Hand-over after the customer visit: incubated shaker for cell culture

The customer's labs grow cultures in flasks and deep-well plates. They want a benchtop incubated orbital shaker whose tray slides out at the front for loading. We expect to sell 800 a year.

**Shaking**
- Orbit 25 mm across, within 0.5 mm; their protocols fix it.
- 30 to 350 rpm with 9 kg of ware, day and night, two years between bearing changes.
- It must not walk on the bench, and the tray must stay seated.

**Ware**
- One 1,000 ml conical flask (131 mm across) together with at least 12 SBS plates (127.76 x 85.48 mm), single or stacked to 160 mm.
- Other ware up to 300 mm tall.

**Climate**
- From 10 °C above the room up to 55 °C.
- If the control fails, heating must cut out by itself below 100 °C.

**Place**
- The bay is 1,250 mm wide, 950 mm deep with the machine shut, and 750 mm high. The bench bears 200 kg.
- 230 V through a detachable cord with an IEC 60320 C13 plug, 1,000 W at most. IEC 61010-1 applies.
- Their gas hose has a 6 mm bore, their waste hose 10 mm.

**Handling**
- One hand is free, the other holds a flask. Opening takes 80 N at most, drawing the tray 60 N. Whatever opens must stay where it is let go.
- The tray comes out at least 400 mm.
- The tray must stand still before a hand can reach it.
- The ware can be watched through a window of at least 500 x 200 mm.

**Cleaning**
- Flasks break. Spills must run off to the waste hose, and the inside is wiped with mild detergent and 70% ethanol.

**Design reasoning**

## What the shaking asks

At 350 rpm the table turns at 36.7 rad/s, so on a 12.5 mm radius everything feels 0.0125 x 36.7² = 16.8 m/s².

- The tray is 850 x 470 x 5 mm aluminium (5.4 kg) with 49 pins (3.6 kg). With fittings and 9 kg of ware it comes to about 18 kg and pulls sideways with about 310 N.
- The table plate adds 9 kg and its fittings about 3.5 kg. The moving total is about 31 kg, or 520 N.

The second load case is the open machine, with the full tray drawn out.

## Getting the tray out, guided and locked

| Choice | Options | Decision |
|---|---|---|
| Opening | Top lid; side-hinged door; fold-down door | Only 95 mm of the bay is left above the cabinet, so a lid cannot open. A side-hinged leaf sweeps over a metre of aisle and leaves the tray needing telescopic slides on the shaken table. The fold-down door carries the tray itself. |
| Keeping the table from turning | Three driven cranks; one driven and two idle | Three driven cranks need their phases matched, or they strain the table. Two idlers simply follow. |
| Speed | Motor direct; belt | A 90 W motor gives 0.28 N m at 3,100 rpm. A belt turns that into about 2.1 N m at the crank; a direct motor would have to give it alone. |
| Holding the tray | Hand screws; tapers released by the door | Hand screws can be forgotten. Tapers seat as the door shuts, once the tray is pushed home. |

The open door hangs its handle below the hinge, 74 mm above the bench. On a cabinet without the 130 mm frame the handle would strike the bench first.

## Orbit and balance

Each crank runs in two 6203 bearings and carries its table bearing on an axle 12.5 mm off centre. The table is aluminium and grows by about 0.2 mm between the cranks (242 mm x 23e-6 x 35 K), so the idlers' table bearings sit in rubber.

The 240 mm flywheel and 30 mm pulley, with a 2 mm belt, give 242 / 32 = 7.6 to 1, or 410 rpm at most. Slots in the motor mount tension the belt.

The counterweight is a half ring of 16 mm steel, 155 mm outer and 45 mm inner radius. Its moment of about 303 kg mm cancels 24 kg on the crank. That is about 92% at half load and 78% at full load. It lies below the table, so a rocking couple remains.

## A door that carries and releases the tray

An arm on each side draws a slotted stay against a tension spring. Level, the springs pull an estimated 235 N each at a 62 mm lever, 29 N m together, against about 32 N m of door weight. Nylon washers pressed by disc springs hold the difference.

The slot ends stop the door at 90 degrees. With the tray out, each stay carries about 470 N on (20 - 8.2) x 3 = 35 mm², or 13 MPa.

In the last 10 degrees the stays turn two ejector levers. Their screws rise 11.2 mm, use up the 5 mm running gap and raise the tray by 6.2 mm. Held level, it then clears the cones by 1.2 mm and meets the acetal rails on the door. But both screws push on one line, about 10 to 45 mm ahead of the table's centre, depending on where it stops, so play in the lifting frame's guides and its bending under load can use up that clearance. Screw heads on the rails end its travel after 425 to 450 mm, because the table may stop anywhere on its 25 mm circle.

Shut, the front of the tray sits on one round and one square cone of 14 degrees, its rear on two glide strips. The round cone fixes it both ways. The square one bears only on the long flanks of its slot, so hole spacing cannot jam it. Two sprung hooks hold the rear edge.

## Ware on the tray

Pins of 14 mm at 142 x 100 mm nest spacing leave 128 x 86 mm for SBS plates. There are 20 nests. The sprung flask clamp covers four of them.

## Warm, wet and wired

Two fans move air over two 375 W heaters behind the rear wall. Taking 12 mm of foam all round, 2.6 m² x 3.3 W/m²K x 35 K is about 300 W at 55 °C, before metal bridges and glass. A thermostat, 80 °C cut-outs and an 84 °C fuse lie in series with the heaters.

Pan and liner are welded stainless. The drain's bore is flush with the floor. The motor stands inside the chamber, so it is a sealed type; its heat also raises the lowest temperature that can be held.

## Pieces and how they are made at 800 a year

| Pieces | Material | Process | What it asks of the shape |
|---|---|---|---|
| Frame | S235 box section, 50 x 40 x 3; legs 50 x 50 x 3 | Saw, weld, powder coat | Stock sizes, vented legs |
| Chassis, 5 mm | S235 | Laser, tap | M5 threads one diameter deep |
| Covers, 1 mm; front frame, 2 mm | DC01 | Laser, bend, powder coat | Inside radius of one thickness |
| Pan, liner, rear wall, baffle | 304, 1 mm | Laser, bend, passivate | Open folds; pan, liner and baffle welded |
| Arms, stays, levers, hooks | 304 | Laser, some bent | Flat profiles |
| Table, 8 mm; tray, 5 mm | 6061-T6 | Laser, tap, anodise | Taper seats cut afterwards |
| Crankshafts, axles | 303 | Turn | Crankshafts: both bearing seats in one chucking |
| Housings, flywheel, pins | 6061-T6 | Turn, anodise | Housings: both bearing seats from one side |
| Counterweight | S235 | Laser, nickel plate | Flat half ring |
| Door shell and face | 5052-H32, 2 mm | Laser, shell bent, powder coat | Face removable on four studs |
| Handle elbows; caps | PA6-GF30; ABS | Injection mould | Even walls, draft |
| Idler dampers | EPDM | Rubber mould | Open at one end |
| Insulation | Foam, 12 mm | Steel-rule die | Flat outlines |

Bearings, motor, belt, fans, heaters, sensors, latch, hinge, magnets and power supply are bought. Felt of glass fibre replaces foam behind the heaters.

## Order of assembly

1. Weld the frame; bolt on the chassis with its front frame.
2. Weld pan and liner, add insulation, slide the chamber in from behind; fit the bulkhead.
3. Build the cranks outside and bring them in through the door opening. Set the housings with a gauge, then fit flywheel, counterweight, motor, belt and the cups with the table bearings.
4. Fit ejectors, fans, heaters and rear wall, then stays and springs.
5. Lower the built-up table onto the cups and screw it down; slide in the tray.
6. Hang the door, connect the stays, close the covers.

## Check against the brief

| Target | Verdict |
|---|---|
| Orbit 25 mm ± 0.5 | 25 mm nominal; to be tested with the rubber loaded |
| 30 to 350 rpm with 9 kg | Top speed met, 410 rpm by ratio; smooth running at 30 rpm to be tested |
| Two years of bearing life | 368 million turns, for which a 9.5 kN rating allows 9.5 / 368^(1/3) = 1.3 kN. The main crank's upper bearing sees about 560 N before the belt's pull and the tilting load from tall ware. Both have to be worked out; the tilting load and grease life in the warmth to be tested |
| No walking | About 110 N unbalanced at full load against 155 x 9.81 x 0.2 = 304 N of friction; to be tested with the rocking couple |
| Tray stays seated | Not assured, and to be tested. Sideways the round cone works alone. There the tray is lifted with 310 x tan 14° = 77 N before friction, against about 45 N of weight, so friction in the taper must hold the rest; tall ware adds to the lift. With 77 - 45 = 32 N left to friction when the ware is spread evenly, the front edge needs a sprung hold-down that lets go before the tray slides. Its force has to be worked out with tall and one-sided ware; it may add to the door's pull, and may lift the open door once that is let go |
| Flask and 12 plates, stacks to 160 mm | Number and height met: 16 nests beside the flask, pins 180 mm. Fit not met: the SBS standard allows 127.76 + 0.5 = 128.26 mm, and the pins leave 128 mm. They must be thinner or stand further apart |
| Ware 300 mm tall | Met: 381 mm below the opening's top edge with the tray raised |
| 10 °C above room to 55 °C | Lower end not shown: at 10 K the foam loses 2.6 x 3.3 x 10 = 86 W, while the fans give 24 W and the motor up to 90 W. The heat balance has to be worked out; if heat is left over, the motor must leave the chamber. To be tested at both ends |
| Cut-out below 100 °C | 84 °C fuse; to be tested |
| 1,250 x 950 x 750 mm | Met: about 1,180 mm with the plug and its bent cord, 848 mm with the handle, 655 mm |
| Bench 200 kg | Met: 155 kg empty, 164 kg loaded. The full chassis plate and two bearers make it heavy to carry; its instructions, still to be written, must call for a lift truck, whose forks fit into the 90 mm under the frame |
| 230 V, C13 cord, 1,000 W | Met: C14 inlet, 750 + 150 = 900 W, plus about 20 W lost in the power supply |
| IEC 61010-1 | Not met while the moving table can be reached; the rest to be tested |
| Hoses | Gas met: barb 7.2 over 6 mm. Waste not shown: the hose must stretch by a fifth over a 12 mm tube. The buyer must tell us its material; if it is too stiff, the drain needs a stepped end like the gas port's |
| Opening 80 N, tray 60 N | Estimated 68 N and 49 N, each with one hand, on the handle and the front bow; to be tested |
| Door stays where let go | To be tested |
| Tray out 400 mm | 425 to 450 mm of travel; the lifting frame's tilt and bending have to be worked out against the 1.2 mm above the cones, and sliding clear of them under load tested |
| Tray still before a hand reaches it | Not met. A switch brakes the motor as the door leaves its gasket, and a latch holds the door at about 37 degrees until the table stands. The gap at the top is then already about 280 mm, so all depends on the stopping time; to be tested. One of the eleven keys must become a stop key that brakes the motor, so the table can be stopped before the door is touched; the model assigns none yet. The latch must instead hold the door shut until a sensor on the crank reports standstill. Its place has to be worked out: with the door shut the stay has a lever of 45 mm about the hinge and the handle 389 mm, so a bolt on the stay would take about nine times the pull on a locked door |
| Window 500 x 200 mm | Size met: 590 x 240 mm. Its lower edge lies 76 mm above the tray, so low plates are seen only at a downward slant; the view through the tinted glass to be tested |
| Spills and wiping | Not met, though the drain is flush: the floor is level, so the last film must be wiped out, and so must anything spilled over the open door. The floor must fall to the drain, with level seats for the drive; the fall has to be worked out. Whether wiping will do for the open door is a question to the buyer. Stainless steel, acetal and silicone bear detergent and 70% ethanol; the paint is to be tested. The thermostat's contacts could light the vapour, so the instructions must ask for unplugging and airing |

## The table can still be reached while it turns

The model that follows still latches the door at 37 degrees, without a sensor on the crank, and has no stop key, front hold-down, sloping floor or wider nests. All five hold up its release, and so do the buyer's answers on the open door and the waste hose.

design.py (build123d, millimetres) builds the pieces and their assembly, and ends with product, the parts list, where each made piece names the folder of its shop programs. Its other words: bodies: what moves as one, the first standing still; joins: how the copies of a body hold; joints: a tree, each at 0 in the pose drawn; stops: copies that meet at the end of a range; loops: pins that close a linkage; couples: gears, screws, belts and cables; followers: pushed along until they touch; springs: their two ends; cables: drawn only; order: each copy with the way it comes from, and how far; show: about six seconds of the product at work; along: threaded on before the wire is fixed; bends: pressed aside as the other moves; in_place: wound, tied or threaded where it sits; carries: the load of its use; yearly: how many are made in a year; spec: the ratings, loads, sizes and flows of such a product; turn: leaves its place by turning. Part 1 of 4:

FILE: design.py
"""Incubated orbital shaker with a fold-down door and a sliding pin tray."""

from functools import cache
from math import atan2, cos, degrees, dist, radians, sin, sqrt, tan

from build123d import *


def both(*places):
    """Each place and its mirror image across x = 0, the left one first."""
    return [(side * x, *rest) for x, *rest in places for side in (-1, 1)]


def ring(radius, angles, centre=(0, 0)):
    return [(centre[0] + radius * cos(radians(a)), centre[1] + radius * sin(radians(a))) for a in angles]


def swung(point, pivot, angle):
    return ring(dist(point, pivot), [degrees(atan2(point[1] - pivot[1], point[0] - pivot[0])) + angle], pivot)[0]


SIDES, CROSS, SQUARE = (-1, 1), (0, 90, 180, 270), (45, 135, 225, 315)
CLEAR = {3: 3.4, 4: 4.5, 5: 5.5, 6: 6.6}  # clearance holes
SUNK = 2.24  # ISO 10642 head over thread diameter
PILOT, TAPPING_CLEAR = 3.3, 4.8  # for tapping screws 4.2
WELD_NUT, CLINCH, WASHER_T = {4: 6, 6: 8}, {4: 5.4, 5: 6.4}, 1  # holes for DIN 929 and clinch nuts; washers M5
SPRING_T, SPRING_R = 0.8, 3.2  # spring strip and its inside radius
PLAY = 0.2

# Base frame
FRAME_TOP, TUBE_W, TUBE_H, TUBE_WALL, TUBE_R = 130, 50, 40, 3, 5
TUBE_Z = FRAME_TOP - TUBE_H
LEG_X, LEG_Y, SHORT_LEG, LEG_NUT_T = 466, 38, 53, 12
FOOT_W, FOOT_T, FOOT_H, FOOT_THREAD = 76, 5, 16, 12
FASCIA_T, FASCIA_SCREW_X = 3, 422
FRAME_BOLT_X, FRAME_BOLT_Y, ACCESS_D = 476, 230, 12
BEARER_X, BEARER_BOLT_Y = 115, 92  # two tubes under the drive

# Cabinet
HALF, DEPTH, TOP, SKIN = 535, 700, 650, 1
MID_Y, MID_Z = DEPTH / 2, (FRAME_TOP + TOP) / 2
FLANGE_X, FLANGE_W = HALF - 2 * SKIN, 85
CHASSIS_T, FRONT_T, BULKHEAD_T = 5, 2, 1.5
CHASSIS_TOP, ROOF = FRAME_TOP + CHASSIS_T, TOP - SKIN
SKIRT, RAFTERS_X, RAFTER, RAFTER_WALL = 10, (-270, 0, 270), (30, 15), 1.5  # the top cover laps over the walls and has three rafters
BEARER_L = DEPTH - 2 * (FASCIA_T + TUBE_W)
POST_FRONT, POST_SIDE, ROOF_LEDGE, PANEL_FRONT, REAR_SEAM = 28, 92, 50, 55, 590
COVER_ROWS = (-240, -80, 80, 240)
POST_SCREWS = [(70, MID_Z + z) for z in COVER_ROWS]
PANEL_SCREWS = [(570, MID_Z + z) for z in COVER_ROWS]
REAR_SCREWS = [(610, 150), (610, 530)]
TOP_SCREWS = both((140, 657), (420, 657))
NOTCHES_Y, NOTCH_W, NOTCH_H = (150, 490), 45, 28
VENT_Y, VENT_Z = 655, 598
BACK_VENTS = [(-340, 200), (-340, 560), (340, 200), (340, 560)]
LUG_X, LUG_W, LUG_T, LUG_SCREW_Z = 395, 45, 3, 628
LOGGER = (415, 515)

# Chamber
INNER, CEILING, SILL, SILL_W, WALL_Y, WALL_Z = 462.5, 621, 231, 22, 549, 265
FLOOR, PAN_FRONT, BACK, FOAM, BULKHEAD_Y = CHASSIS_TOP + SKIN, 18, 615, 12, 641
BAY_Y = BULKHEAD_Y + BULKHEAD_T
BULKHEAD_SCREWS = both((160, 659), (490, 659))
GRILLE_PITCH, GRILLE_SLOT = (35.5, 10.5), (31, 7)
GRILLES = [((0, 308), (20, 6)), ((-200, 588), (7, 5)), ((200, 588), (7, 5))]
WALL_SCREWS, CLEAT_SCREWS, BRACKET_T = both((385, 465), (385, 605)), both((425, 282)), 1.5
LINER_SCREWS = [(262, 340), (474, 340)]
PORT, PORT_SIZE = (385, 400), (45, 75)
PORT_SCREWS = [(PORT[0] + 16 * side, PORT[1]) for side in SIDES]
SPIGOT_D, SPIGOT_BORE = 12, 10
DRAIN, GAS_PORT = (NOTCHES_Y[0], FLOOR + SPIGOT_BORE / 2), (325, 168)  # the drain's bore is flush with the floor
SPIGOT_X, SPIGOT_L, BARB_D, BARB_CREST, BARB_BORE, BARB_L = -INNER - SKIN, 71, 6, 7.2, 4, 16  # barb for hose of 6 bore
GASKET, GASKET_WALL, GASKET_R = 16, 1, 6  # hollow section

# Door
DOOR_Z, DOOR_BACK, DOOR_T, RIB_W, RIB_D, RIB_R, GLASS_T, GLASS_R = 215, -14, 2, 20, 40, 2.5, 4, 2
DOOR_MID = (DOOR_Z + TOP) / 2
FACE_BACK = DOOR_BACK - DOOR_T - RIB_D
FACE_Y = FACE_BACK - DOOR_T
WINDOW_X, WINDOW_Z, WINDOW_H, PANE_LAP = 295, 430, 240, 15
READOUT, READOUT_SIZE, DIGITS_Z = (391, 474), (90, 152), (532, 478)
KEY_D, KEY_X, KEY_PITCH = 15, 453, 28
KEY_ROWS = (535, 535 - 2 * KEY_PITCH)
KEYS = [(KEY_X, KEY_ROWS[0] - k * KEY_PITCH) for k in range(5)]
KEYS += [(KEY_X + x, row + z) for row in KEY_ROWS for x, z in ((23, 11), (23, -11), (46, 0))]
DISPLAY, DISPLAY_SIZE, DISPLAY_HOLES = (430, 474), (174, 180), (160, 166)
DISPLAY_POSTS = [(DISPLAY[0] + i * DISPLAY_HOLES[0] / 2, DISPLAY[1] + j * DISPLAY_HOLES[1] / 2) for i in SIDES for j in SIDES]
BOARD_T, STANDOFF_D, STANDOFF_H, DISPLAY_SOCKET = 1.6, 4.2, 12, (480, 394)
DISPLAY_Y = FACE_Y + STANDOFF_H
HANDLE_X, HANDLE_Z, HANDLE_D, HANDLE_WALL, PAD_T = 281, 600, 32, 2, 1
ELBOW_R, ELBOW_RISE, ELBOW_BEND, COLLAR, SOCKET, ELBOW_WALL, CAP_WALL = 18, 28, 32, 22, 15, 2.5, 2
ELBOW_H, ELBOW_END, ELBOW_Y = ELBOW_RISE + ELBOW_BEND, ELBOW_BEND + COLLAR, FACE_Y - GLASS_T - PAD_T
BOSS_D, BOSS_BORE, BOSS_H, BOSS_FLOOR, PEG_D, PEG_GRIP, RING_SEAT, DRAFT = 17, 12.6, 40, 3, 10.2, 3, 33, 1
HINGE_R, HINGE_T, HINGE_L, KNUCKLES, LEAF_W = 4, 1.5, 900, 30, 30
HINGE = (-HINGE_R, DOOR_Z - HINGE_R)
HINGE_SCREWS = [(140 * k, HINGE[1] - 18) for k in range(-3, 4)]
HINGE_RIVETS = [(140 * k + 70, HINGE[0] - 24) for k in range(-3, 3)]
RAIL_X, RAIL_W, RAIL_H, RAIL_Z, RAIL_ENDS, RAIL_RAMP, RAIL_SCREWS = 330, 20, 34, 426, (-186, 178), 30, (-140, 0, 140)
CATCH, CATCH_D = (492, 600), 12

# Stays and ejectors
LINK_T, ARM_T, ARM_X, ARM_FOOT, ARM_Z, ARM_PIN, ARM_SCREWS = 3, 5, 444, 420, (245, 365), (68, 245), ((432, 257), (432, 353))
RIB_X, BACKING_T, SERVICE_D = 308, 15, 15  # the arm's pivot is reached through a plugged hole
FACE_STUDS = both((RIB_X, 255), (RIB_X, HANDLE_Z))  # the face comes off with glass, handle and display
NYLON_T, DISCS, DISC_T, DISC_H = 1.6, 3, 0.4, 0.63  # each stay slides between two nylon washers; disc springs, 0.9 high when free, press them with 135 N
STAY_X = ARM_X + ARM_T + PLAY
EAR_X, GUIDE_BUSH_L = STAY_X + LINK_T + NYLON_T, LINK_T + 2 * NYLON_T + DISCS * DISC_H
GUIDE, BUSH_D, BUSH_BORE, BUSH_FLANGE, GUIDE_FLANGE, BUSH_L = (210, 222), 8, 5.2, 1.2, 2.5, LINK_T + 2 * PLAY
OPEN, EJECT = 90, 11.6
OPEN_PIN = swung(ARM_PIN, HINGE, OPEN)
STAY_SHUT, STAY_OPEN = (degrees(atan2(GUIDE[1] - z, GUIDE[0] - y)) for y, z in (ARM_PIN, OPEN_PIN))
ROCKER, ROCKER_D, LEVER_T, FINGER_T, NOSE_R = (GUIDE[0], 156), 14, 6, 8, 5
FINGER_NOSE, HORN_NOSE, RUNNING_GAP = (58, 30), (48, 26), 5  # a screw in each finger sets its gap to the orbiting lifter
HORN_UP = swung((ROCKER[0] + HORN_NOSE[0], ROCKER[1] + HORN_NOSE[1]), ROCKER, EJECT)
STAY_W, STAY_EYE, LUG_SLANT, LUG_DEPTH = 20, (328, 0), 15, 30
STAY_LUG = [a - b for a, b in zip(ring(NOSE_R, [-LUG_SLANT], swung(HORN_UP, OPEN_PIN, -STAY_OPEN))[0], OPEN_PIN)]  # where it bears on the horn
SPRING_FROM = swung((ARM_PIN[0] + STAY_EYE[0], ARM_PIN[1] + STAY_EYE[1]), ARM_PIN, STAY_SHUT)
SPRING_TO = (596, 180)
DOOR_SPRING = {"wire": 2.6, "outer": 20, "active_coils": 51, "free_length": 171, "fitted_length": dist(SPRING_FROM, SPRING_TO)}
LOCK, LOCK_THROW, LOCK_X = (314, 166), 10, INNER + SKIN + LINK_T
BOLT_D, BOLT_X, BOLT_L = 10, STAY_X - 1, 70
LOCK_SCREWS = [(LOCK[0] + 22 * side, LOCK[1]) for side in SIDES]

# Drive
CENTRE_Y, OFFSET = 292, 12.5
CRANKS = [(0, CENTRE_Y), *both((190, CENTRE_Y + 150))]
BORE, RACE, WIDTH, INNER_RING, LIP_D, SHOULDER_D = 17, 40, 12, 24.4, 34, 22  # bearings 6203
SEAT, JOURNAL = RACE - 0.03, BORE + 0.006  # N7, k5: the outer rings stay tight at 65 C
BORE_CLIP, SHAFT_CLIP, CLIP_ROOM = (42.5, 1.85), (16.2, 1.1), 4  # grooves for DIN 472 40 and DIN 471 17
DAMPER_D, DAMPER_LIP, DAMPER_CLIP, DAMPER_SQUEEZE, SHIM_T = 47, 1, 49.5, 0.35, 1  # rubber round the idlers' table bearings lets the warm table grow
HOUSING_D, FLANGE_D, FLANGE_T, BOLT_R, LOW_BEARING, SPACER_L = 50, 80, 8, 33, 114, 14
HIGH_BEARING = LOW_BEARING + WIDTH + SPACER_L
HEAD_D, HEAD_Z, HEAD_T, CRANK_THREAD, THREAD_L, STUB_D, STUB_L = 50, HIGH_BEARING + WIDTH + CLIP_ROOM + 2, 20, 12, 20, 12, 11
HEAD_TOP = HEAD_Z + HEAD_T
HEAD_SCREWS = ring(17, (-10, 190, 270))
WHEEL_D, WHEEL_T, WHEEL_RECESS = 240, 16, 8
WHEEL_Z = HEAD_TOP - WHEEL_RECESS
WEIGHT_Z, WEIGHT_R, WEIGHT_BORE, WEIGHT_T = WHEEL_Z + WHEEL_T, 155, 45, 16
WEIGHT_SCREWS = ring(90, (210, 270, 330))
MOTOR_Y, MOTOR_D, MOTOR_H, MOTOR_SHAFT, MOTOR_FLAT, MOTOR_TOP = CENTRE_Y + 200, 90, 28, 8, 3.5, 166
MOTOR_SCREWS, MOUNT_SCREWS = ring(30, SQUARE), both((76, -30), (76, 30))
PULLEY_D, PULLEY_H, BELT_W, BELT_T = 30, 14, 10, 2
BELT_Z = WHEEL_Z + WHEEL_T / 2

# Table and tray, about the throw axle
TABLE_Y, TABLE_Z, TABLE_T, TABLE_X, TABLE_FRONT, TABLE_REAR, TABLE_EYE = CENTRE_Y + OFFSET, 215, 8, 428, -251, 242, 50
TABLE_TOP, CUP_H = TABLE_Z + TABLE_T, CLIP_ROOM + WIDTH + 3
CUP_Z, AXLE_TOP = TABLE_Z - CUP_H, TABLE_Z - 0.6
TABLE_BEARING = CUP_Z + CLIP_ROOM
CUP_SCREWS = [p for x, y in CRANKS for p in ring(BOLT_R, CROSS, (x, y - CENTRE_Y))]
STRIP_X, STRIP_W, STRIP_T, STRIP_Y, STRIP_RAMP = 285, 25, 6, (-180, 205), 55
LIFTER_T, LIFTER_H, SLEEVE_D, SLEEVE_L, SLEEVES_Y = 5, 32, 12, 14.5, (-145, 130)
LIFTER_TOP = TABLE_TOP - SLEEVE_L
SLEEVES = both(*[(STRIP_X, y) for y in SLEEVES_Y])
TRAY_X, TRAY_Y, TRAY_T, TRAY_Z, TRAY_TRAVEL = 425, 235, 5, TABLE_TOP + STRIP_T, 450
TRAY_TOP = TRAY_Z + TRAY_T
CONES, CONE_D, CONE_TAPER, CONE_LEAD, CONE_GRIP = both((STRIP_X, -205)), 19, 14, 0.8, 0.02  # the tapers seat before the tray meets the strips
CONE_BASE, CONE_FOOT, CONE_R, SEAT_SLOT, SEAT_R = 20, STRIP_T - 1, 3, 23, 4.25
SLOPE = tan(radians(CONE_TAPER))
SPARE_HOLES, PROP_HOLES = both((347, 0), (369, 0)), both((55, -196))
GUIDE_W, GUIDE_T, GUIDE_L, GUIDE_SCREWS = 20, 2, 440, (-180, 0, 180)
STOP_W, STOP_H, STOP_SCREWS = 15, 10, (-400, -50, 50, 400)
STOP_Y = TABLE_FRONT + STOP_W / 2
CLICKS, CLICK_W, CLICK_FLOOR, CLICK_BITE, CLICK_TOP = both((142, -185)), 30, 4, 0.15, TRAY_Z + 7.7  # leaves that stand 1.5 above the lifted tray's underside
TRAY_LEAD = (15, 40)  # the rear corners find the guides wherever the table stops
RAIL_STOP = sum(HINGE) + TRAY_TRAVEL + TRAY_Y - TABLE_Y + 4.25  # a screw head on each rail ends the tray's travel
HOOK, HOOK_TAIL, HOOK_LAP, HOOK_SWING, HOOK_EYE, HOOK_ANCHOR = (250, 211), 14, 4, 28, (253, 184), (296, 184)
HOOK_X, HOOK_EYE_D = STRIP_X + LINK_T / 2 + PLAY, 3
HOOK_SCREWS = [(303, 196), (303, 214)]
HOOK_SPRING = {"wire": 0.8, "outer": 7, "active_coils": 24, "free_length": 30, "fitted_length": dist(HOOK_EYE, HOOK_ANCHOR)}
TRANSIT_Y, KNOB_Y = -140, -226
PIN_D, PIN_H, PIN_HOLE, PIN_PITCH, PIN_SPREAD, PIN_Y = 14, 180, 16, (142, 100), (33, 29), 8  # SBS nests, 128 x 86 between the pins
CLUSTERS = [((i - 2.5) * PIN_PITCH[0], j * PIN_PITCH[1]) for i in range(6) for j in range(-2, 3) if (i + j) % 2 == 0]
PINS = [(x + u * PIN_SPREAD[0], y + v * PIN_SPREAD[1]) for x, y in CLUSTERS for u, v in ((1, 0), (0, 1), (-1, 0), (0, -1))]
PINS = [(x, y + PIN_Y) for x, y in PINS if abs(x) <= 2.5 * PIN_PITCH[0] and abs(y) <= 2 * PIN_PITCH[1]]
PLATE, PLATE_SIZE = (2 * PIN_PITCH[0], PIN_Y - PIN_PITCH[1] / 2), (127.76, 85.48)  # SBS plate
FLASK, FLASK_D, FLASK_Z = (-244.5, PIN_Y), 131, TRAY_TOP + SPRING_T  # conical flask 1000 ml, in a spring clamp
CLAMP_R, CLAMP_W, CLAMP_KNEE, CLAMP_NECK, CLAMP_TIP, CLAMP_FINGERS = 69, 28, 28, (59.5, 48), (67, 61), (0, 120, 240)  # an accessory for the tray
CLAMP_SCREWS = ring(58, CLAMP_FINGERS)
BOW_D, BOW_SPAN, BOW_H, BOW_R = 8, 104, 28, 12
BOWS = [(0, -212, 0), *both((412, 0, 90))]
BOW_SCREWS = [p for x, y, turn in BOWS for p in ring(BOW_SPAN / 2, (turn, turn + 180), (x, y))]
INNER_EAR_X = STRIP_X - FINGER_T / 2 - PLAY
EAR_SCREWS, INNER_EAR_SCREWS = [(440, GUIDE[0] + 33 * s) for s in SIDES], [(262, GUIDE[0] + 15 * s) for s in SIDES]

# Electrics, (x, z) on the back of the chamber or the bulkhead
FANS, HEATERS, SENSOR, FUSE, THERMOSTAT = both((190, 308)), both((190, 440)), (0, 290), (0, 375), (0, 588)
DUCT_L, DUCT_TAB = 280, 152
BAFFLE_Z, BAFFLE_Y, FAN_MOUTH = FANS[0][1] + 33.5, (WALL_Y + BACK) / 2 + 1, (-125, 105)  # parts the fans' suction from their discharge
DUCT_STUDS = [(x + side * DUCT_TAB, z) for x, z in FANS + HEATERS for side in SIDES] + [SENSOR, FUSE]
THERMOSTAT_D, THERMOSTAT_SCREWS = 44, both((32, THERMOSTAT[1]))
GLANDS, GLAND_D, GLAND_HOLES, CORE_D, CABLE_D = both((70, 510)), 24, ring(6, CROSS), 2.5, 5
SUPPLY, RELAY, TERMINAL, TERMINAL_POLE, RELAY_HOLES = (-330, 250), (-250, 440), (-420, 380), 14, 47.6
EARTH, COVER_EARTH, PAN_EARTH, WALL_EARTH = (-480, 300), (-480, 260), (-120, 530), (-55, 550)
BAY_SCREWS = [(x + side * reach, z) for (x, z), reach in ((SUPPLY, 87), (RELAY, RELAY_HOLES / 2), (TERMINAL, 32)) for side in SIDES]
CONTROL, CONTROL_SIZE, CONTROL_HOLES = (240, 420), (130, 90), (120, 80)
CONTROL_POSTS = [(CONTROL[0] + i * CONTROL_HOLES[0] / 2, CONTROL[1] + j * CONTROL_HOLES[1] / 2) for i in SIDES for j in SIDES]
CONTROL_Y = BULKHEAD_Y + STANDOFF_H
SOCKETS = {"supply": (-57, -28), "motor": (-57, -12), "left fan": (-57, 5), "right fan": (-57, 15), "relay": (-57, 25), "serial": (-39, 38),
           "display": (57, -20), "door": (57, 2), "lock": (57, 14), "sensor": (57, 26)}
DOOR_SENSOR, DOOR_GROMMET, BAY_GROMMETS, GROMMET_D = (492, 540), (494, 232), both((508, 420)), 12
INLET, SWITCH, SERIAL = (617, 325), (617, 372), (668, 200)  # (y, z) on the left side
INLET_CUT, INLET_MOUTH, SWITCH_CUT, SERIAL_CUT = (27.2, 31.2), (24, 16.5), (22, 30), (12, 26)
MAINS_NOTCH = (636, 303, 400)  # the rear cover comes off past inlet and switch

X, Y, Z = Vector(1, 0, 0), Vector(0, 1, 0), Vector(0, 0, 1)
CUT = Mode.SUBTRACT


# Features. An outline seen along X is given as (y, z), along Y as (x, z), along Z as (x, y).
def raise_sketch(sketch, axis, span, mode):
    plane = Plane.YZ if axis == X else Plane.XZ if axis == Y else Plane.XY
    extrude(Pos(axis * span[0]) * (plane * sketch), span[1] - span[0], dir=axis, mode=mode)


def outline(corners):
    """A polygon; a third number rounds that corner."""
    with BuildSketch() as drawn:
        Polygon(*[c[:2] for c in corners], align=None)
        for u, v, radius in (c for c in corners if len(c) == 3):
            fillet(drawn.vertices().sort_by_distance((u, v, 0))[0], radius)
    return drawn.sketch


def prism(axis, corners, span, mode=Mode.ADD):
    raise_sketch(outline(corners), axis, span, mode)


def pads(axis, places, size, span, radius=0, mode=Mode.ADD):
    with BuildSketch() as drawn, Locations(*places):
        RectangleRounded(*size, radius) if radius else Rectangle(*size)
    raise_sketch(drawn.sketch, axis, span, mode)


def rounds(axis, places, d, span, mode=Mode.ADD):
    with BuildSketch() as drawn, Locations(*places):
        Circle(d / 2)
    raise_sketch(drawn.sketch, axis, span, mode)


def slots(axis, places, size, span, turn=0):
    with BuildSketch() as drawn, Locations(*places):
        SlotOverall(*size, rotation=turn)
    raise_sketch(drawn.sketch, axis, span, CUT)


def holes(axis, places, d, span):
    rounds(axis, places, d, span, CUT)


def sunk_holes(places, top, thread, depth, deeper=0, way=Z):
    with Locations(*[at((x, y, top), way) for x, y in places]):
        CounterSinkHole(CLEAR[thread] / 2, SUNK * thread / 2 + deeper, depth, 90)


def blind_holes(places, d, depth):
    """Holes from located faces that end in the drill's point."""
    bore = turned([(0, 0), (d / 2, 0), (d / 2, -depth), (0, -depth - 0.3 * d)])
    add([place * bore for place in places], mode=CUT)


def block(x, y, z, mode=Mode.ADD):
    pads(Z, [(sum(x) / 2, sum(y) / 2)], (abs(x[1] - x[0]), abs(y[1] - y[0])), z, mode=mode)


def fold(axis, path, t, span, radius=None):
    """Sheet that lies left of a path of bends, with an inside radius of one thickness if none is given."""
    ways, r = [(Vector(b) - Vector(a)).normalized() for a, b in zip(path, path[1:])], radius or t
    near, far = [], []
    for point, before, after in zip(path, ways[:1] + ways, ways + ways[-1:]):
        turn = round(before.cross(after).Z, 3)
        across = Vector(point) + Z.cross(before + after) * (t / (1 + before.dot(after)))
        near.append((*point, r + t * (turn > 0)) if turn else point)
        far.append((across.X, across.Y, r + t * (turn < 0)) if turn else (across.X, across.Y))
    prism(axis, near + far[::-1], span)


def taper(place, size, radius, span, angle, mode=Mode.ADD):
    """A round or rounded pad that narrows upward."""
    with BuildSketch(Plane.XY.offset(span[0])) as drawn, Locations(place):
        RectangleRounded(*size, radius) if radius else Circle(size / 2)
    extrude(drawn.sketch, span[1] - span[0], taper=angle, mode=mode)


def turned(profile):
    """A half section of (r, z), revolved about z."""
    with BuildPart() as body:
        revolve(Plane.XZ * outline(profile), Axis.Z)
    return body.part


def tube(w, h, wall, radius, axis, span):
    pads(axis, [(0, 0)], (w, h), span, radius)
    pads(axis, [(0, 0)], (w - 2 * wall, h - 2 * wall), span, radius - wall, CUT)


def grid(centre, pitch, count):
    return [(centre[0] + p.position.X, centre[1] + p.position.Y) for p in GridLocations(*pitch, *count).local_locations]


def about(middle, size):
    return middle - size / 2, middle + size / 2


def at(point, way=Z):
    """The place of a piece whose own z points that way."""
    return Plane(point, x_dir=Y if abs(way.X) > 0.9 else X, z_dir=way).location


# Base frame
def make_side_tube(length=DEPTH - 2 * FASCIA_T, bolt=(FRAME_BOLT_X - LEG_X, FRAME_BOLT_Y)):
    with BuildPart() as p:
        tube(TUBE_W, TUBE_H, TUBE_WALL, TUBE_R, Y, about(0, length))
        bolts = [(bolt[0], side * bolt[1]) for side in SIDES]
        holes(Z, bolts, CLEAR[5], (0, TUBE_H))
        holes(Z, bolts, ACCESS_D, (-TUBE_H, 0))
    return p.part


def make_bearer():
    return make_side_tube(BEARER_L, (0, BEARER_BOLT_Y))


def make_cross_tube():
    with BuildPart() as p:
        tube(TUBE_W, TUBE_H, TUBE_WALL, TUBE_R, X, about(0, 2 * LEG_X - TUBE_W))
        holes(Y, both((FASCIA_SCREW_X, 0)), WELD_NUT[6], (-TUBE_W / 2, 0))
    return p.part


def make_leg(length=TUBE_Z - FOOT_T):
    with BuildPart() as p:
        tube(TUBE_W, TUBE_W, TUBE_WALL, TUBE_R, Z, (-length, 0))
    return p.part


def make_short_leg():
    return make_leg(SHORT_LEG)


def make_foot_plate():
    with BuildPart() as p:
        pads(Z, [(0, 0)], (FOOT_W, FOOT_W), (0, FOOT_T), 3)
        holes(Z, [(0, 0)], 10, (0, FOOT_T))  # vents the leg
    return p.part


def make_leg_nut():
    with BuildPart() as p:
        pads(Z, [(0, 0)], (TUBE_W, TUBE_W), (-LEG_NUT_T, 0), 5)
        holes(Z, [(0, 0)], FOOT_THREAD, (-LEG_NUT_T, 0))
    return p.part


def make_fascia():
    with BuildPart() as p:
        block((-HALF, HALF), (0, FASCIA_T), about(0, TUBE_H))
        holes(Y, both((FASCIA_SCREW_X, 0)), CLEAR[6], (0, FASCIA_T))
    return p.part


# Cabinet
HOUSING_SCREWS = [p for crank in CRANKS for p in ring(BOLT_R, SQUARE, crank)]
BRACKET_SCREWS = both(*EAR_SCREWS, *INNER_EAR_SCREWS) + [(x, MOTOR_Y + y) for x, y in MOUNT_SCREWS]
FRAME_BOLTS = both(*[(x, MID_Y + side * y) for x, y in ((FRAME_BOLT_X, FRAME_BOLT_Y), (BEARER_X, BEARER_BOLT_Y)) for side in SIDES])
ACROSS, LEFT = (-HALF, HALF), (-HALF, -INNER)


def make_chassis():
    with BuildPart() as p:
        span, x = (FRAME_TOP, CHASSIS_TOP), FLANGE_X - FRONT_T - 0.5
        prism(Z, [(-x, FRONT_T, 3), (x, FRONT_T, 3), (x, DEPTH - 2, 3), (-x, DEPTH - 2, 3)], span)
        holes(Z, CRANKS, HOUSING_D + 0.5, span)
        holes(Z, HOUSING_SCREWS + BRACKET_SCREWS + FRAME_BOLTS, 5, span)
        holes(Z, BULKHEAD_SCREWS, 4, span)
        pads(Z, [(-x, DRAIN[0])], (70, 30), span, 5, CUT)  # room for the drain hose
    return p.part


def make_front_frame():
    with BuildPart() as p:
        t, flat = FRONT_T, FLANGE_X - 2 * FRONT_T
        fold(Z, [(-FLANGE_X, FLANGE_W), (-FLANGE_X, 0), (FLANGE_X, 0), (FLANGE_X, FLANGE_W)], t, (FRAME_TOP, ROOF - 3 * t))
        fold(X, [(ROOF_LEDGE, ROOF), (0, ROOF), (0, CEILING)], t, (t - flat, flat - t))
        block((-INNER, INNER), (0, t), (SILL - 3 * t, CEILING), CUT)
        fold(X, [(SILL_W, SILL), (0, SILL), (0, DOOR_Z)], t, (t - INNER, INNER - t))
        holes(X, POST_SCREWS, PILOT, ACROSS)
        holes(X, [ARM_PIN], SERVICE_D + 6, ACROSS)
        holes(Y, HINGE_SCREWS, WELD_NUT[4], (0, t))
        holes(Y, [DOOR_SENSOR, DOOR_GROMMET], GROMMET_D, (0, t))
    return p.part


def make_bulkhead():
    with BuildPart() as p:
        t, front, lip = BULKHEAD_T, BAY_Y - FLANGE_W, BULKHEAD_Y + 30
        fold(Z, [(FLANGE_X, front), (FLANGE_X, BAY_Y), (-FLANGE_X, BAY_Y), (-FLANGE_X, front)], t, (CHASSIS_TOP + 3 * t, ROOF - 3 * t))
        fold(X, [(lip, ROOF), (BULKHEAD_Y, ROOF), (BULKHEAD_Y, CHASSIS_TOP), (lip, CHASSIS_TOP)], t, about(0, 2 * FLANGE_X - 6 * t))
        holes(X, PANEL_SCREWS + REAR_SCREWS, PILOT, ACROSS)
        pads(X, [INLET], INLET_CUT, LEFT, mode=CUT)
        pads(X, [SWITCH], SWITCH_CUT, LEFT, mode=CUT)
        pads(X, [(VENT_Y - 35, VENT_Z)], (26, 66), ACROSS, 3, CUT)
        holes(Z, TOP_SCREWS, PILOT, (MID_Z, ROOF))
        holes(Z, BULKHEAD_SCREWS, CLEAR[4], (CHASSIS_TOP, MID_Z))
        for places, d in ((GLANDS, GLAND_D), (BAY_GROMMETS, GROMMET_D), (BAY_SCREWS, PILOT), (CONTROL_POSTS, STANDOFF_D), ([EARTH], 4)):
            holes(Y, places, d, (BULKHEAD_Y, BAY_Y))
    return p.part


def make_top_cover():
    """It lies on the front frame, the side panels and the bulkhead, and sheds spills over its skirts."""
    with BuildPart() as p:
        hem, back = TOP - SKIRT, DEPTH + SKIN
        fold(Y, [(HALF, hem), (HALF, TOP), (-HALF, TOP), (-HALF, hem)], SKIN, (POST_SIDE + 1, back - 3 * SKIN))
        fold(X, [(back, hem), (back, TOP), (MID_Y, TOP)], SKIN, (SKIN - FLANGE_X, FLANGE_X - SKIN))
        block((-FLANGE_X, FLANGE_X), (FRONT_T, MID_Y), (ROOF, TOP))
        holes(Z, TOP_SCREWS, TAPPING_CLEAR, (ROOF, TOP))
    return p.part


def make_rafter():
    with BuildPart() as p:
        tube(*RAFTER, RAFTER_WALL, 2, Y, (ROOF_LEDGE + 2, BULKHEAD_Y - 1))
    return p.part


def side_panel():
    x = -FLANGE_X - SKIN
    fold(Y, [(x + 14, ROOF), (x, ROOF), (x, FRAME_TOP)], SKIN, (PANEL_FRONT, REAR_SEAM - 0.5))
    holes(X, POST_SCREWS + PANEL_SCREWS, TAPPING_CLEAR, LEFT)
    pads(X, [(y, FRAME_TOP) for y in NOTCHES_Y], (NOTCH_W, 2 * NOTCH_H), LEFT, 8, CUT)


LOGGER_SCREWS = [(LOGGER[0], LOGGER[1] + 44 * side) for side in SIDES]


def make_left_panel():
    with BuildPart() as p:
        side_panel()
        holes(X, [GAS_PORT], SPIGOT_D + 1, LEFT)
        holes(X, LOGGER_SCREWS, PILOT, LEFT)
    return p.part


def make_right_panel():
    with BuildPart() as p:
        side_panel()
        holes(X, [LOCK], SERVICE_D, LEFT)  # for the lock's release cord
        mirror(about=Plane.YZ, mode=Mode.REPLACE)
    return p.part


def make_corner_post():
    with BuildPart() as p:
        fold(Z, [(-HALF, POST_SIDE), (-HALF, -SKIN), (POST_FRONT - HALF, -SKIN)], SKIN, about(0, TOP - FRAME_TOP))
        holes(X, [(y, z - MID_Z) for y, z in POST_SCREWS], TAPPING_CLEAR, LEFT)
    return p.part


def make_rear_cover():
    with BuildPart() as p:
        x, y, back = FLANGE_X + SKIN, REAR_SEAM + 0.5, (DEPTH - SKIN, DEPTH)
        fold(Z, [(x, y), (x, DEPTH), (-x, DEPTH), (-x, y)], SKIN, (FRAME_TOP, ROOF - SKIN))
        holes(X, REAR_SCREWS, TAPPING_CLEAR, ACROSS)
        slots(X, grid((VENT_Y, VENT_Z), (38, 10), (2, 7)), (32, 5), ACROSS)
        slots(Y, [s for vent in BACK_VENTS for s in grid(vent, (70, 12), (2, 4))], (60, 5), back)
        holes(Y, both((LUG_X, LUG_SCREW_Z)), CLINCH[5], back)
        holes(Y, [COVER_EARTH], 4, back)
        pads(X, [SERIAL], SERIAL_CUT, LEFT, mode=CUT)
        edge, low, high = MAINS_NOTCH
        prism(X, [(REAR_SEAM, low), (edge, low, 3), (edge, high, 3), (REAR_SEAM, high)], LEFT, CUT)
    return p.part


def make_stacking_lug():
    with BuildPart() as p:
        y, z = DEPTH + WASHER_T + LUG_T, TOP + 2 + LUG_T
        fold(X, [(y, LUG_SCREW_Z - 12), (y, z), (y - 25, z)], LUG_T, about(0, LUG_W))
        holes(Y, [(0, LUG_SCREW_Z)], CLEAR[5], (DEPTH, y))
    return p.part


# Chamber
def make_pan():
    with BuildPart() as p:
        y = BACK + SKIN
        fold(X, [(PAN_FRONT, SILL - FRONT_T), (PAN_FRONT, CHASSIS_TOP), (y, CHASSIS_TOP), (y, CEILING)], SKIN, (-INNER, INNER))
        holes(Z, CRANKS, HOUSING_D + 0.5, (CHASSIS_TOP, FLOOR))
        holes(Z, HOUSING_SCREWS + BRACKET_SCREWS, CLEAR[5], (CHASSIS_TOP, FLOOR))
        holes(Y, DUCT_STUDS + [PAN_EARTH], 4, (BACK, y))
        holes(Y, GLANDS, GLAND_D, (BACK, y))
    return p.part


def make_liner():
    with BuildPart() as p:
        x, z = INNER + SKIN, CEILING + SKIN
        fold(Y, [(x, CHASSIS_TOP), (x, z), (-x, z), (-x, CHASSIS_TOP)], SKIN, (FRONT_T, BACK + SKIN))
        holes(X, [DRAIN, GAS_PORT], SPIGOT_BORE, LEFT)
        holes(X, LINER_SCREWS, CLINCH[4], ACROSS)
        holes(X, [ARM_PIN], SERVICE_D, ACROSS)
        holes(X, [LOCK], BOLT_D + 0.5, (INNER, x))
        holes(X, LOCK_SCREWS, CLEAR[4], (INNER, x))
    return p.part


def make_spigot():
    """The drain takes a hose of 10 to 11 bore; the gas port ends in a barb."""
    with BuildPart() as p:
        rounds(Z, [(0, 0)], SPIGOT_D, (0, SPIGOT_L))
        holes(Z, [(0, 0)], SPIGOT_BORE, (0, SPIGOT_L))
    return p.part


def make_gas_barb():
    r, stem, bore = SPIGOT_BORE / 2 - 0.05, BARB_D / 2, BARB_BORE / 2
    return turned([(bore, -3), (r, -3), (r, 0), (SPIGOT_D / 2, 0), (SPIGOT_D / 2, 2), (stem, 2), (stem, BARB_L - 6), (BARB_CREST / 2, BARB_L - 6),
                   (BARB_CREST / 2, BARB_L - 5), (stem - 0.2, BARB_L), (bore, BARB_L)])


def side_insulation(cut_outs, size):
    block((0, FOAM), (FRONT_T, BACK + SKIN), (CHASSIS_TOP, CEILING + SKIN))
    pads(X, cut_outs, size, (0, FOAM), 3, CUT)
    holes(X, [ARM_PIN], SERVICE_D + 11, (0, FOAM))


def make_left_insulation():
    with BuildPart() as p:
        side_insulation([(y, z - 25) for y, z in (DRAIN, GAS_PORT)], (26, 76))
    return p.part


def make_right_insulation():
    with BuildPart() as p:
        side_insulation([(LOCK[0], CHASSIS_TOP)], (104, 124))
    return p.part


def make_top_insulation():
    with BuildPart() as p:
        block(about(0, 2 * (INNER + SKIN + FOAM)), (FRONT_T + 3, BACK + SKIN + FOAM), (CEILING + SKIN, CEILING + SKIN + FOAM))
    return p.part


def make_back_insulation():
    with BuildPart() as p:
        span = (BACK + SKIN, BACK + SKIN + FOAM)
        block(about(0, 2 * (INNER + SKIN + FOAM)), span, (CHASSIS_TOP, CEILING + SKIN))
        holes(Y, GLANDS, GLAND_D + 6, span)
    return p.part


def foam_pad(x, length, cranks=()):
    with BuildPart() as p:
        block(x, about(0, length), about(0, FOAM))
        for u, v in cranks:
            holes(Z, [(u, v - MID_Y)], HOUSING_D + 10, about(0, FOAM))
    return p.part


def make_floor_insulation():
    return foam_pad((BEARER_X + TUBE_W / 2 + 2, LEG_X - TUBE_W / 2 - 2), BEARER_L - 4, CRANKS[2:])


def make_drive_insulation():
    return foam_pad(about(0, 2 * BEARER_X - TUBE_W - 4), BEARER_L - 4, CRANKS[:1])


def make_wall_bracket(rows=about(0, WALL_SCREWS[2][1] - WALL_SCREWS[0][1])):
    with BuildPart() as p:
        fold(Z, [(-10, WALL_Y + SKIN), (14, WALL_Y + SKIN), (14, BACK), (-10, BACK)], BRACKET_T, (rows[0] - 10, rows[-1] + 10))
        holes(Y, [(0, z) for z in rows], PILOT, (WALL_Y, WALL_Y + 5))
    return p.part


def make_wall_cleat():
    return make_wall_bracket([0])


def make_baffle():
    with BuildPart() as p:
        front, top, span = WALL_Y + SKIN + 0.5, BAFFLE_Z + 15, (BAFFLE_Z, BAFFLE_Z + SKIN)
        fold(X, [(front, top), (front, BAFFLE_Z), (BACK, BAFFLE_Z), (BACK, top)], SKIN, (1 - INNER, INNER - 1))
        pads(Z, [(x + sum(FAN_MOUTH) / 2, BAFFLE_Y) for x, z in FANS], (FAN_MOUTH[1] - FAN_MOUTH[0], 50), span, 3, CUT)
        holes(Z, [(0, BAFFLE_Y)], GLAND_D, span)
    return p.part


def make_rear_wall():
    with BuildPart() as p:
        span = (WALL_Y, WALL_Y + SKIN)
        fold(X, [(WALL_Y, CEILING - 1), (WALL_Y, WALL_Z), (WALL_Y + 10, WALL_Z)], SKIN, (1.5 - INNER, INNER - 1.5))
        slots(Y, [s for centre, count in GRILLES for s in grid(centre, GRILLE_PITCH, count)], GRILLE_SLOT, span)
        pads(Y, [PORT], (18, 55), span, 3, CUT)
        for places, d in ((WALL_SCREWS + CLEAT_SCREWS, TAPPING_CLEAR), (PORT_SCREWS, PILOT), ([WALL_EARTH], 4),
                          ([THERMOSTAT], THERMOSTAT_D + 1), (THERMOSTAT_SCREWS, CLEAR[4])):
            holes(Y, places, d, span)
    return p.part


def make_port_cover():
    with BuildPart() as p:
        pads(Y, [PORT], PORT_SIZE, (WALL_Y - SKIN, WALL_Y), 2)
        holes(Y, PORT_SCREWS, TAPPING_CLEAR, (WALL_Y - SKIN, WALL_Y))
    return p.part


def gasket(length):
    with BuildPart() as p:
        tube(GASKET, GASKET, GASKET_WALL, GASKET_R, X, about(0, length + GASKET))
        x, z = length / 2, GASKET / 2
        prism(Y, [(-x + z, -z), (x - z, -z), (x + z, z), (-x - z, z)], about(0, GASKET), Mode.INTERSECT)
    return p.part


def make_long_gasket():
    return gasket(2 * INNER + GASKET)


def make_short_gasket():
    return gasket(CEILING - SILL + GASKET)


# Door
RAIL_FIXINGS = both(*[(RAIL_X, RAIL_Z + z) for z in RAIL_SCREWS])
RAIL_STOPS = both((RAIL_X, RAIL_STOP))
WINDOW, WINDOW_SIZE = (0, WINDOW_Z), (2 * WINDOW_X, WINDOW_H)


def make_door_shell():
    with BuildPart() as p:
        t, back = DOOR_T, (DOOR_BACK - DOOR_T, DOOR_BACK)
        fold(Z, [(HALF, FACE_Y), (HALF, DOOR_BACK), (-HALF, DOOR_BACK), (-HALF, FACE_Y)], t, (DOOR_Z + 2.5 * t, TOP - 2.5 * t))
        fold(X, [(FACE_Y, DOOR_Z), (DOOR_BACK, DOOR_Z), (DOOR_BACK, TOP), (FACE_Y, TOP)], t, about(0, 2 * HALF - 5 * t))
        pads(X, [((FACE_Y + DOOR_BACK) / 2 - 1.5 * t, DOOR_MID)], (DOOR_BACK - FACE_Y - 3 * t, TOP - DOOR_Z - 2.4 * t), (HALF - t, HALF))
        mirror(about=Plane.YZ)
        pads(Y, [WINDOW], WINDOW_SIZE, back, mode=CUT)
        holes(Y, RAIL_FIXINGS + RAIL_STOPS + FACE_STUDS + both(*ARM_SCREWS), CLEAR[5], back)
        holes(Y, both(CATCH), CLEAR[4], back)
        holes(Y, [DOOR_GROMMET], GROMMET_D, back)
        holes(Z, HINGE_RIVETS, 4.1, (DOOR_Z, DOOR_Z + t))
    return p.part


def make_door_rib():
    with BuildPart() as p:
        tube(RIB_W, RIB_D, DOOR_T, RIB_R, Z, about(0, TOP - DOOR_Z - 16))
        holes(Y, [(0, z - DOOR_MID) for x, z in FACE_STUDS[::2]], CLEAR[5], about(0, RIB_D))
    return p.part


def make_door_backing():
    """One lies behind each arm and each rail."""
    with BuildPart() as p:
        block(about(0, RIB_W), (-BACKING_T, 0), (DOOR_Z + 8, TOP - 8))
        holes(Y, [(0, z) for x, z in (*ARM_SCREWS, *RAIL_FIXINGS[::2], RAIL_STOPS[0])], 5, (-BACKING_T, 0))
    return p.part


def make_door_insulation():
    return foam_pad(about(0, 2 * WINDOW_X), 80)


def make_jamb_insulation():
    return foam_pad(about(0, ARM_SCREWS[0][0] - RAIL_X - RIB_W - 8), TOP - DOOR_Z - 16)


def make_window_reveal():
    with BuildPart() as p:
        x, z = WINDOW_X + DOOR_T, WINDOW_H / 2 + DOOR_T
        fold(Y, [(-WINDOW_X, -z), (x, -z), (x, z - 2 * DOOR_T - 0.5)], DOOR_T, (FACE_BACK, DOOR_BACK - DOOR_T))
    return p.part


def make_door_face():
    with BuildPart() as p:
        span = (FACE_Y, FACE_BACK)
        pads(Y, [(0, DOOR_MID)], (2 * (HALF - DOOR_T - PLAY), TOP - DOOR_Z - 2 * (DOOR_T + PLAY)), span)
        pads(Y, [WINDOW], WINDOW_SIZE, span, mode=CUT)
        pads(Y, [READOUT], READOUT_SIZE, span, 2, CUT)
        holes(Y, KEYS, KEY_D + 1, span)
        holes(Y, DISPLAY_POSTS, STANDOFF_D, span)
        holes(Y, FACE_STUDS, 5, span)
        holes(Y, both((HANDLE_X, HANDLE_Z)), 8.7, span)
    return p.part


GLASS_SIZE, GLASS_HOLES, GLASS_HOLE_D = (2 * HALF, TOP - DOOR_Z), both((HANDLE_X, HANDLE_Z - DOOR_MID)), 10
PANE_SIZE = (2 * (WINDOW_X + PANE_LAP), WINDOW_H + 2 * PANE_LAP)


def make_front_glass():
    with BuildPart() as p:
        pads(Z, [(0, 0)], GLASS_SIZE, (0, GLASS_T), GLASS_R)
        holes(Z, GLASS_HOLES, GLASS_HOLE_D, (0, GLASS_T))
    return p.part


def make_inner_pane():
    with BuildPart() as p:
        pads(Z, [(0, 0)], PANE_SIZE, (0, GLASS_T), GLASS_R)
    return p.part


def make_glide_rail():
    with BuildPart() as p:
        (far, near), ramp = RAIL_ENDS, RAIL_H / 2 * tan(radians(RAIL_RAMP))
        prism(X, [(far, 0), (near + ramp, 0), (near - ramp, RAIL_H), (far, RAIL_H)], about(0, RAIL_W))
        sunk_holes([(0, y) for y in RAIL_SCREWS], RAIL_H, 5, RAIL_H, 0.5)
        holes(Z, [(0, RAIL_Z - RAIL_STOP)], CLEAR[5], (0, RAIL_H))
    return p.part


def elbow_body(radius, lean, end=ELBOW_END):
    """The handle's bend as a solid rod; lean widens its root, for draft."""
    with BuildPart() as p:
        Cone(radius + lean * ELBOW_RISE * tan(radians(DRAFT)), radius, ELBOW_RISE, align=(Align.CENTER, Align.CENTER, Align.MIN))
        with BuildSketch(Plane.XY.offset(ELBOW_RISE)):
            Circle(radius)
        revolve(axis=Axis((ELBOW_BEND, 0, ELBOW_RISE), Y), revolution_arc=90)
        if end > ELBOW_BEND:
            rounds(X, [(0, ELBOW_H)], 2 * radius, (ELBOW_BEND, end))
    return p.part


def cap_side(*beyond):
    """The room outside the bend's middle line, closed by the given corners."""
    with BuildPart() as p:
        with BuildSketch(Plane.XZ):
            with BuildLine():
                RadiusArc((0, ELBOW_RISE), (ELBOW_BEND, ELBOW_H), ELBOW_BEND)
                Polyline((ELBOW_BEND, ELBOW_H), *beyond, (-60, 110), (-60, 0), (-1, 0), (0, ELBOW_RISE))
            make_face()
        extrude(amount=60, both=True)
    return p.part


CAP_TIP = (ELBOW_BEND + 30, 110)


def tube_socket(length=SOCKET):
    r = HANDLE_D / 2 + 0.05
    return at((ELBOW_END - SOCKET, 0, ELBOW_H), X) * turned([(0, 0), (r, 0), (r + 0.01 * length, length), (0, length)])


def make_handle_elbow():
    with BuildPart() as p:
        add(elbow_body(ELBOW_R, -1))
        add(elbow_body(ELBOW_R - ELBOW_WALL, -1), mode=CUT)
        add(cap_side(CAP_TIP), mode=CUT)
        add(tube_socket(), mode=CUT)
        rounds(Z, [(0, 0)], 2 * (ELBOW_R - CAP_WALL), (0, BOSS_FLOOR))
        r, bore = BOSS_D / 2, BOSS_BORE / 2
        seat = [(bore + 0.2, BOSS_H), (bore, RING_SEAT + PEG_GRIP), (bore, RING_SEAT), (bore - 0.7, RING_SEAT)]  # the O-ring lies on this shoulder
        add(turned([(bore - 1.1, BOSS_FLOOR), (r, BOSS_FLOOR), (r - 0.5, BOSS_H), *seat]))
        holes(Z, [(0, 0)], CLEAR[6], (0, BOSS_FLOOR))
    return p.part


def make_handle_cap():
    with BuildPart() as p:
        r, tip, root = PEG_D / 2, RING_SEAT - 5, ELBOW_H + 15  # the peg passes through the O-ring in the elbow's boss
        add(turned([(r - 1.3, tip), (r - 0.5, tip), (r, RING_SEAT - 1), (r, RING_SEAT + PEG_GRIP - 1), (r + 0.6, root), (r - 1.8, root)]))
        add(elbow_body(ELBOW_R - CAP_WALL / 2, 1), mode=Mode.INTERSECT)
        add((elbow_body(ELBOW_R, 1) - elbow_body(ELBOW_R - CAP_WALL, 1)) & cap_side(CAP_TIP))
    return p.part


HANDLE_L = 2 * (HANDLE_X - ELBOW_END + SOCKET) - 0.6


def make_handle_tube():
    with BuildPart() as p:
        rounds(X, [(0, 0)], HANDLE_D, about(0, HANDLE_L))
        holes(X, [(0, 0)], HANDLE_D - 2 * HANDLE_WALL, about(0, HANDLE_L))
    return p.part


def make_handle_pad():
    return turned([(CLEAR[6] / 2, 0), (ELBOW_R, 0), (ELBOW_R, PAD_T), (CLEAR[6] / 2, PAD_T)])


def board(size, hole_pitch):
    with BuildPart() as p:
        pads(Z, [(0, 0)], size, (0, BOARD_T))
        holes(Z, grid((0, 0), hole_pitch, (2, 2)), 3.2, (0, BOARD_T))
    return p.part


def make_display_board():
    return board(DISPLAY_SIZE, DISPLAY_HOLES)


def make_control_board():
    return board(CONTROL_SIZE, CONTROL_HOLES)


# Stays and ejectors
def make_right_door_arm():
    with BuildPart() as p:
        x, root, (y, z) = ARM_X + ARM_T, DOOR_BACK + 12, ARM_PIN
        fold(Z, [(ARM_FOOT, DOOR_BACK), (x, DOOR_BACK), (x, root)], ARM_T, ARM_Z)
        prism(X, [(root, ARM_Z[0]), (y - 20, z - 10, 20), (y + 10, z - 10, 9), (y + 10, z + 8, 9), (root + 8, ARM_Z[1], 5), (root, ARM_Z[1])], (ARM_X, x))
        holes(X, [ARM_PIN], 5, (ARM_X, x))
        holes(Y, ARM_SCREWS, CLEAR[5], (DOOR_BACK, root))
    return p.part


def make_left_door_arm():
    return mirror(make_right_door_arm(), Plane.YZ)

def make_stay():
    """Its lug meets the lock's bolt at 37 degrees of the door, and turns the ejector past 80. On closing it pushes the bevelled bolt aside."""
    with BuildPart() as p:
        w, back, eye, span = STAY_W / 2, STAY_LUG[0] + 14, STAY_EYE[0], about(0, LINK_T)
        face = [(STAY_LUG[0] + (v - STAY_LUG[1]) * tan(radians(LUG_SLANT)), v, 1.5) for v in (-w, -LUG_DEPTH)]
        tail = [(back, -LUG_DEPTH, 2), (back, -6, 1.5), (eye + 6, -6, 5), (eye + 6, 6, 5), (back - 2, 6), (back - 10, w)]
        prism(X, [(-w, -w, w - 1), *face, *tail, (-w, w, w - 1)], span)
        near, far, d = dist(ARM_PIN, GUIDE) - 3, dist(OPEN_PIN, GUIDE) - PLAY / 2, BUSH_D + PLAY
        slots(X, [((near + far) / 2, 0)], (far - near + d, d), span)
        holes(X, [(0, 0)], d, span)
        holes(X, [STAY_EYE], 4, span)
    return p.part


def make_pivot_bush():
    r, bore, top = BUSH_D / 2, BUSH_BORE / 2, BUSH_L + BUSH_FLANGE
    return turned([(bore, 0), (r, 0), (r, BUSH_L), (6.5, BUSH_L), (6.5, top), (bore, top)])


def make_guide_bush():
    r, bore, top, head = BUSH_D / 2, BUSH_BORE / 2, GUIDE_BUSH_L + GUIDE_FLANGE, SUNK * 5 / 2
    return turned([(bore, 0), (r, 0), (r, GUIDE_BUSH_L), (7.5, GUIDE_BUSH_L), (7.5, top), (head, top), (bore, top - head + bore)])


def make_lock_plate():
    with BuildPart() as p:
        span = (INNER + SKIN, LOCK_X)
        pads(X, [(LOCK[0], CHASSIS_TOP + 30)], (100, 60), span, 3)
        holes(X, [LOCK], BOLT_D + 0.5, span)
        holes(X, LOCK_SCREWS, CLEAR[4], span)
    return p.part


def floor_bracket(x, t, screws, length, top):
    """An ear whose inner face is at x, on a foot that points to the middle of the chamber."""
    foot, root, y = screws[0][0] - 12, FLOOR + 12, length / 2
    fold(Y, [(foot, FLOOR), (x + t, FLOOR), (x + t, root)], t, (-y, y))
    prism(X, [(-y, root), (y, root), (y, root + 8, 5), (11, top, 8), (-11, top, 8), (-y, root + 8, 5)], (x, x + t))
    holes(Z, [(u, v - GUIDE[0]) for u, v in screws], CLEAR[5], (FLOOR, root))
    holes(X, [(0, ROCKER[1])], ROCKER_D + PLAY, (x, x + t))


def make_stay_bracket():
    with BuildPart() as p:
        floor_bracket(EAR_X, ARM_T, EAR_SCREWS, 84, GUIDE[1] + 11)
        holes(X, [(0, GUIDE[1])], 5, (EAR_X, EAR_X + ARM_T))
    return p.part


def make_ejector_bracket():
    with BuildPart() as p:
        floor_bracket(INNER_EAR_X - LINK_T, LINK_T, INNER_EAR_SCREWS, 50, ROCKER[1] + 16)
    return p.part


ROCKER_X = (INNER_EAR_X - LINK_T, EAR_X + ARM_T)


def make_ejector_shaft():
    with BuildPart() as p:
        rounds(X, [(0, 0)], ROCKER_D, ROCKER_X)
    return p.part


def lever(t, *noses):
    """A hub with tapering arms that end in round noses."""
    hub, span = ROCKER_D / 2 + t - 2, about(0, t)
    rounds(X, [(0, 0)], 2 * hub, span)
    for nose in noses:
        way, flare = degrees(atan2(nose[1], nose[0])), degrees(atan2(sqrt(dist(nose, (0, 0)) ** 2 - (hub - NOSE_R) ** 2), hub - NOSE_R))
        prism(X, ring(hub, (way + flare, way - flare)) + ring(NOSE_R, (way - flare, way + flare), nose), span)
    rounds(X, noses, 2 * NOSE_R, span)
    holes(X, [(0, 0)], ROCKER_D + 0.1, span)


def make_ejector_finger():
    with BuildPart() as p:
        lever(FINGER_T, FINGER_NOSE, (30, FLOOR + NOSE_R - ROCKER[1]))  # the heel rests on the pan
        pads(X, [(FINGER_NOSE[0] - 2, FINGER_NOSE[1] - 2)], (20, 2 * NOSE_R + 4), about(0, FINGER_T), 2)
        holes(Z, [(0, FINGER_NOSE[0])], 5, about(FINGER_NOSE[1], 20))
    return p.part


def make_ejector_horn():
    with BuildPart() as p:
        lever(LEVER_T, HORN_NOSE)
    return p.part


def make_spring_anchor():
    with BuildPart() as p:
        y, root, span = SPRING_TO[0], BACK - 14, about(0, LINK_T)
        fold(Z, [(span[1], root), (span[1], BACK), (-30, BACK)], LINK_T, (-20, 20))
        prism(X, [(root, -20), (root, 20), (y + 2, 5, 2), (y - 5, 5, 4), (y - 5, -5, 4), (y + 2, -5, 2)], span)
        holes(X, [(y, 0)], 4, span)
    return p.part


def coil(spring):
    """The room that an extension spring takes between its hooks."""
    r, length = spring["outer"] / 2, spring["fitted_length"]
    return turned([(r - spring["wire"], 0), (r, 0), (r, length), (r - spring["wire"], length)])


def make_door_spring():
    return coil(DOOR_SPRING)


def make_hook_spring():
    return coil(HOOK_SPRING)
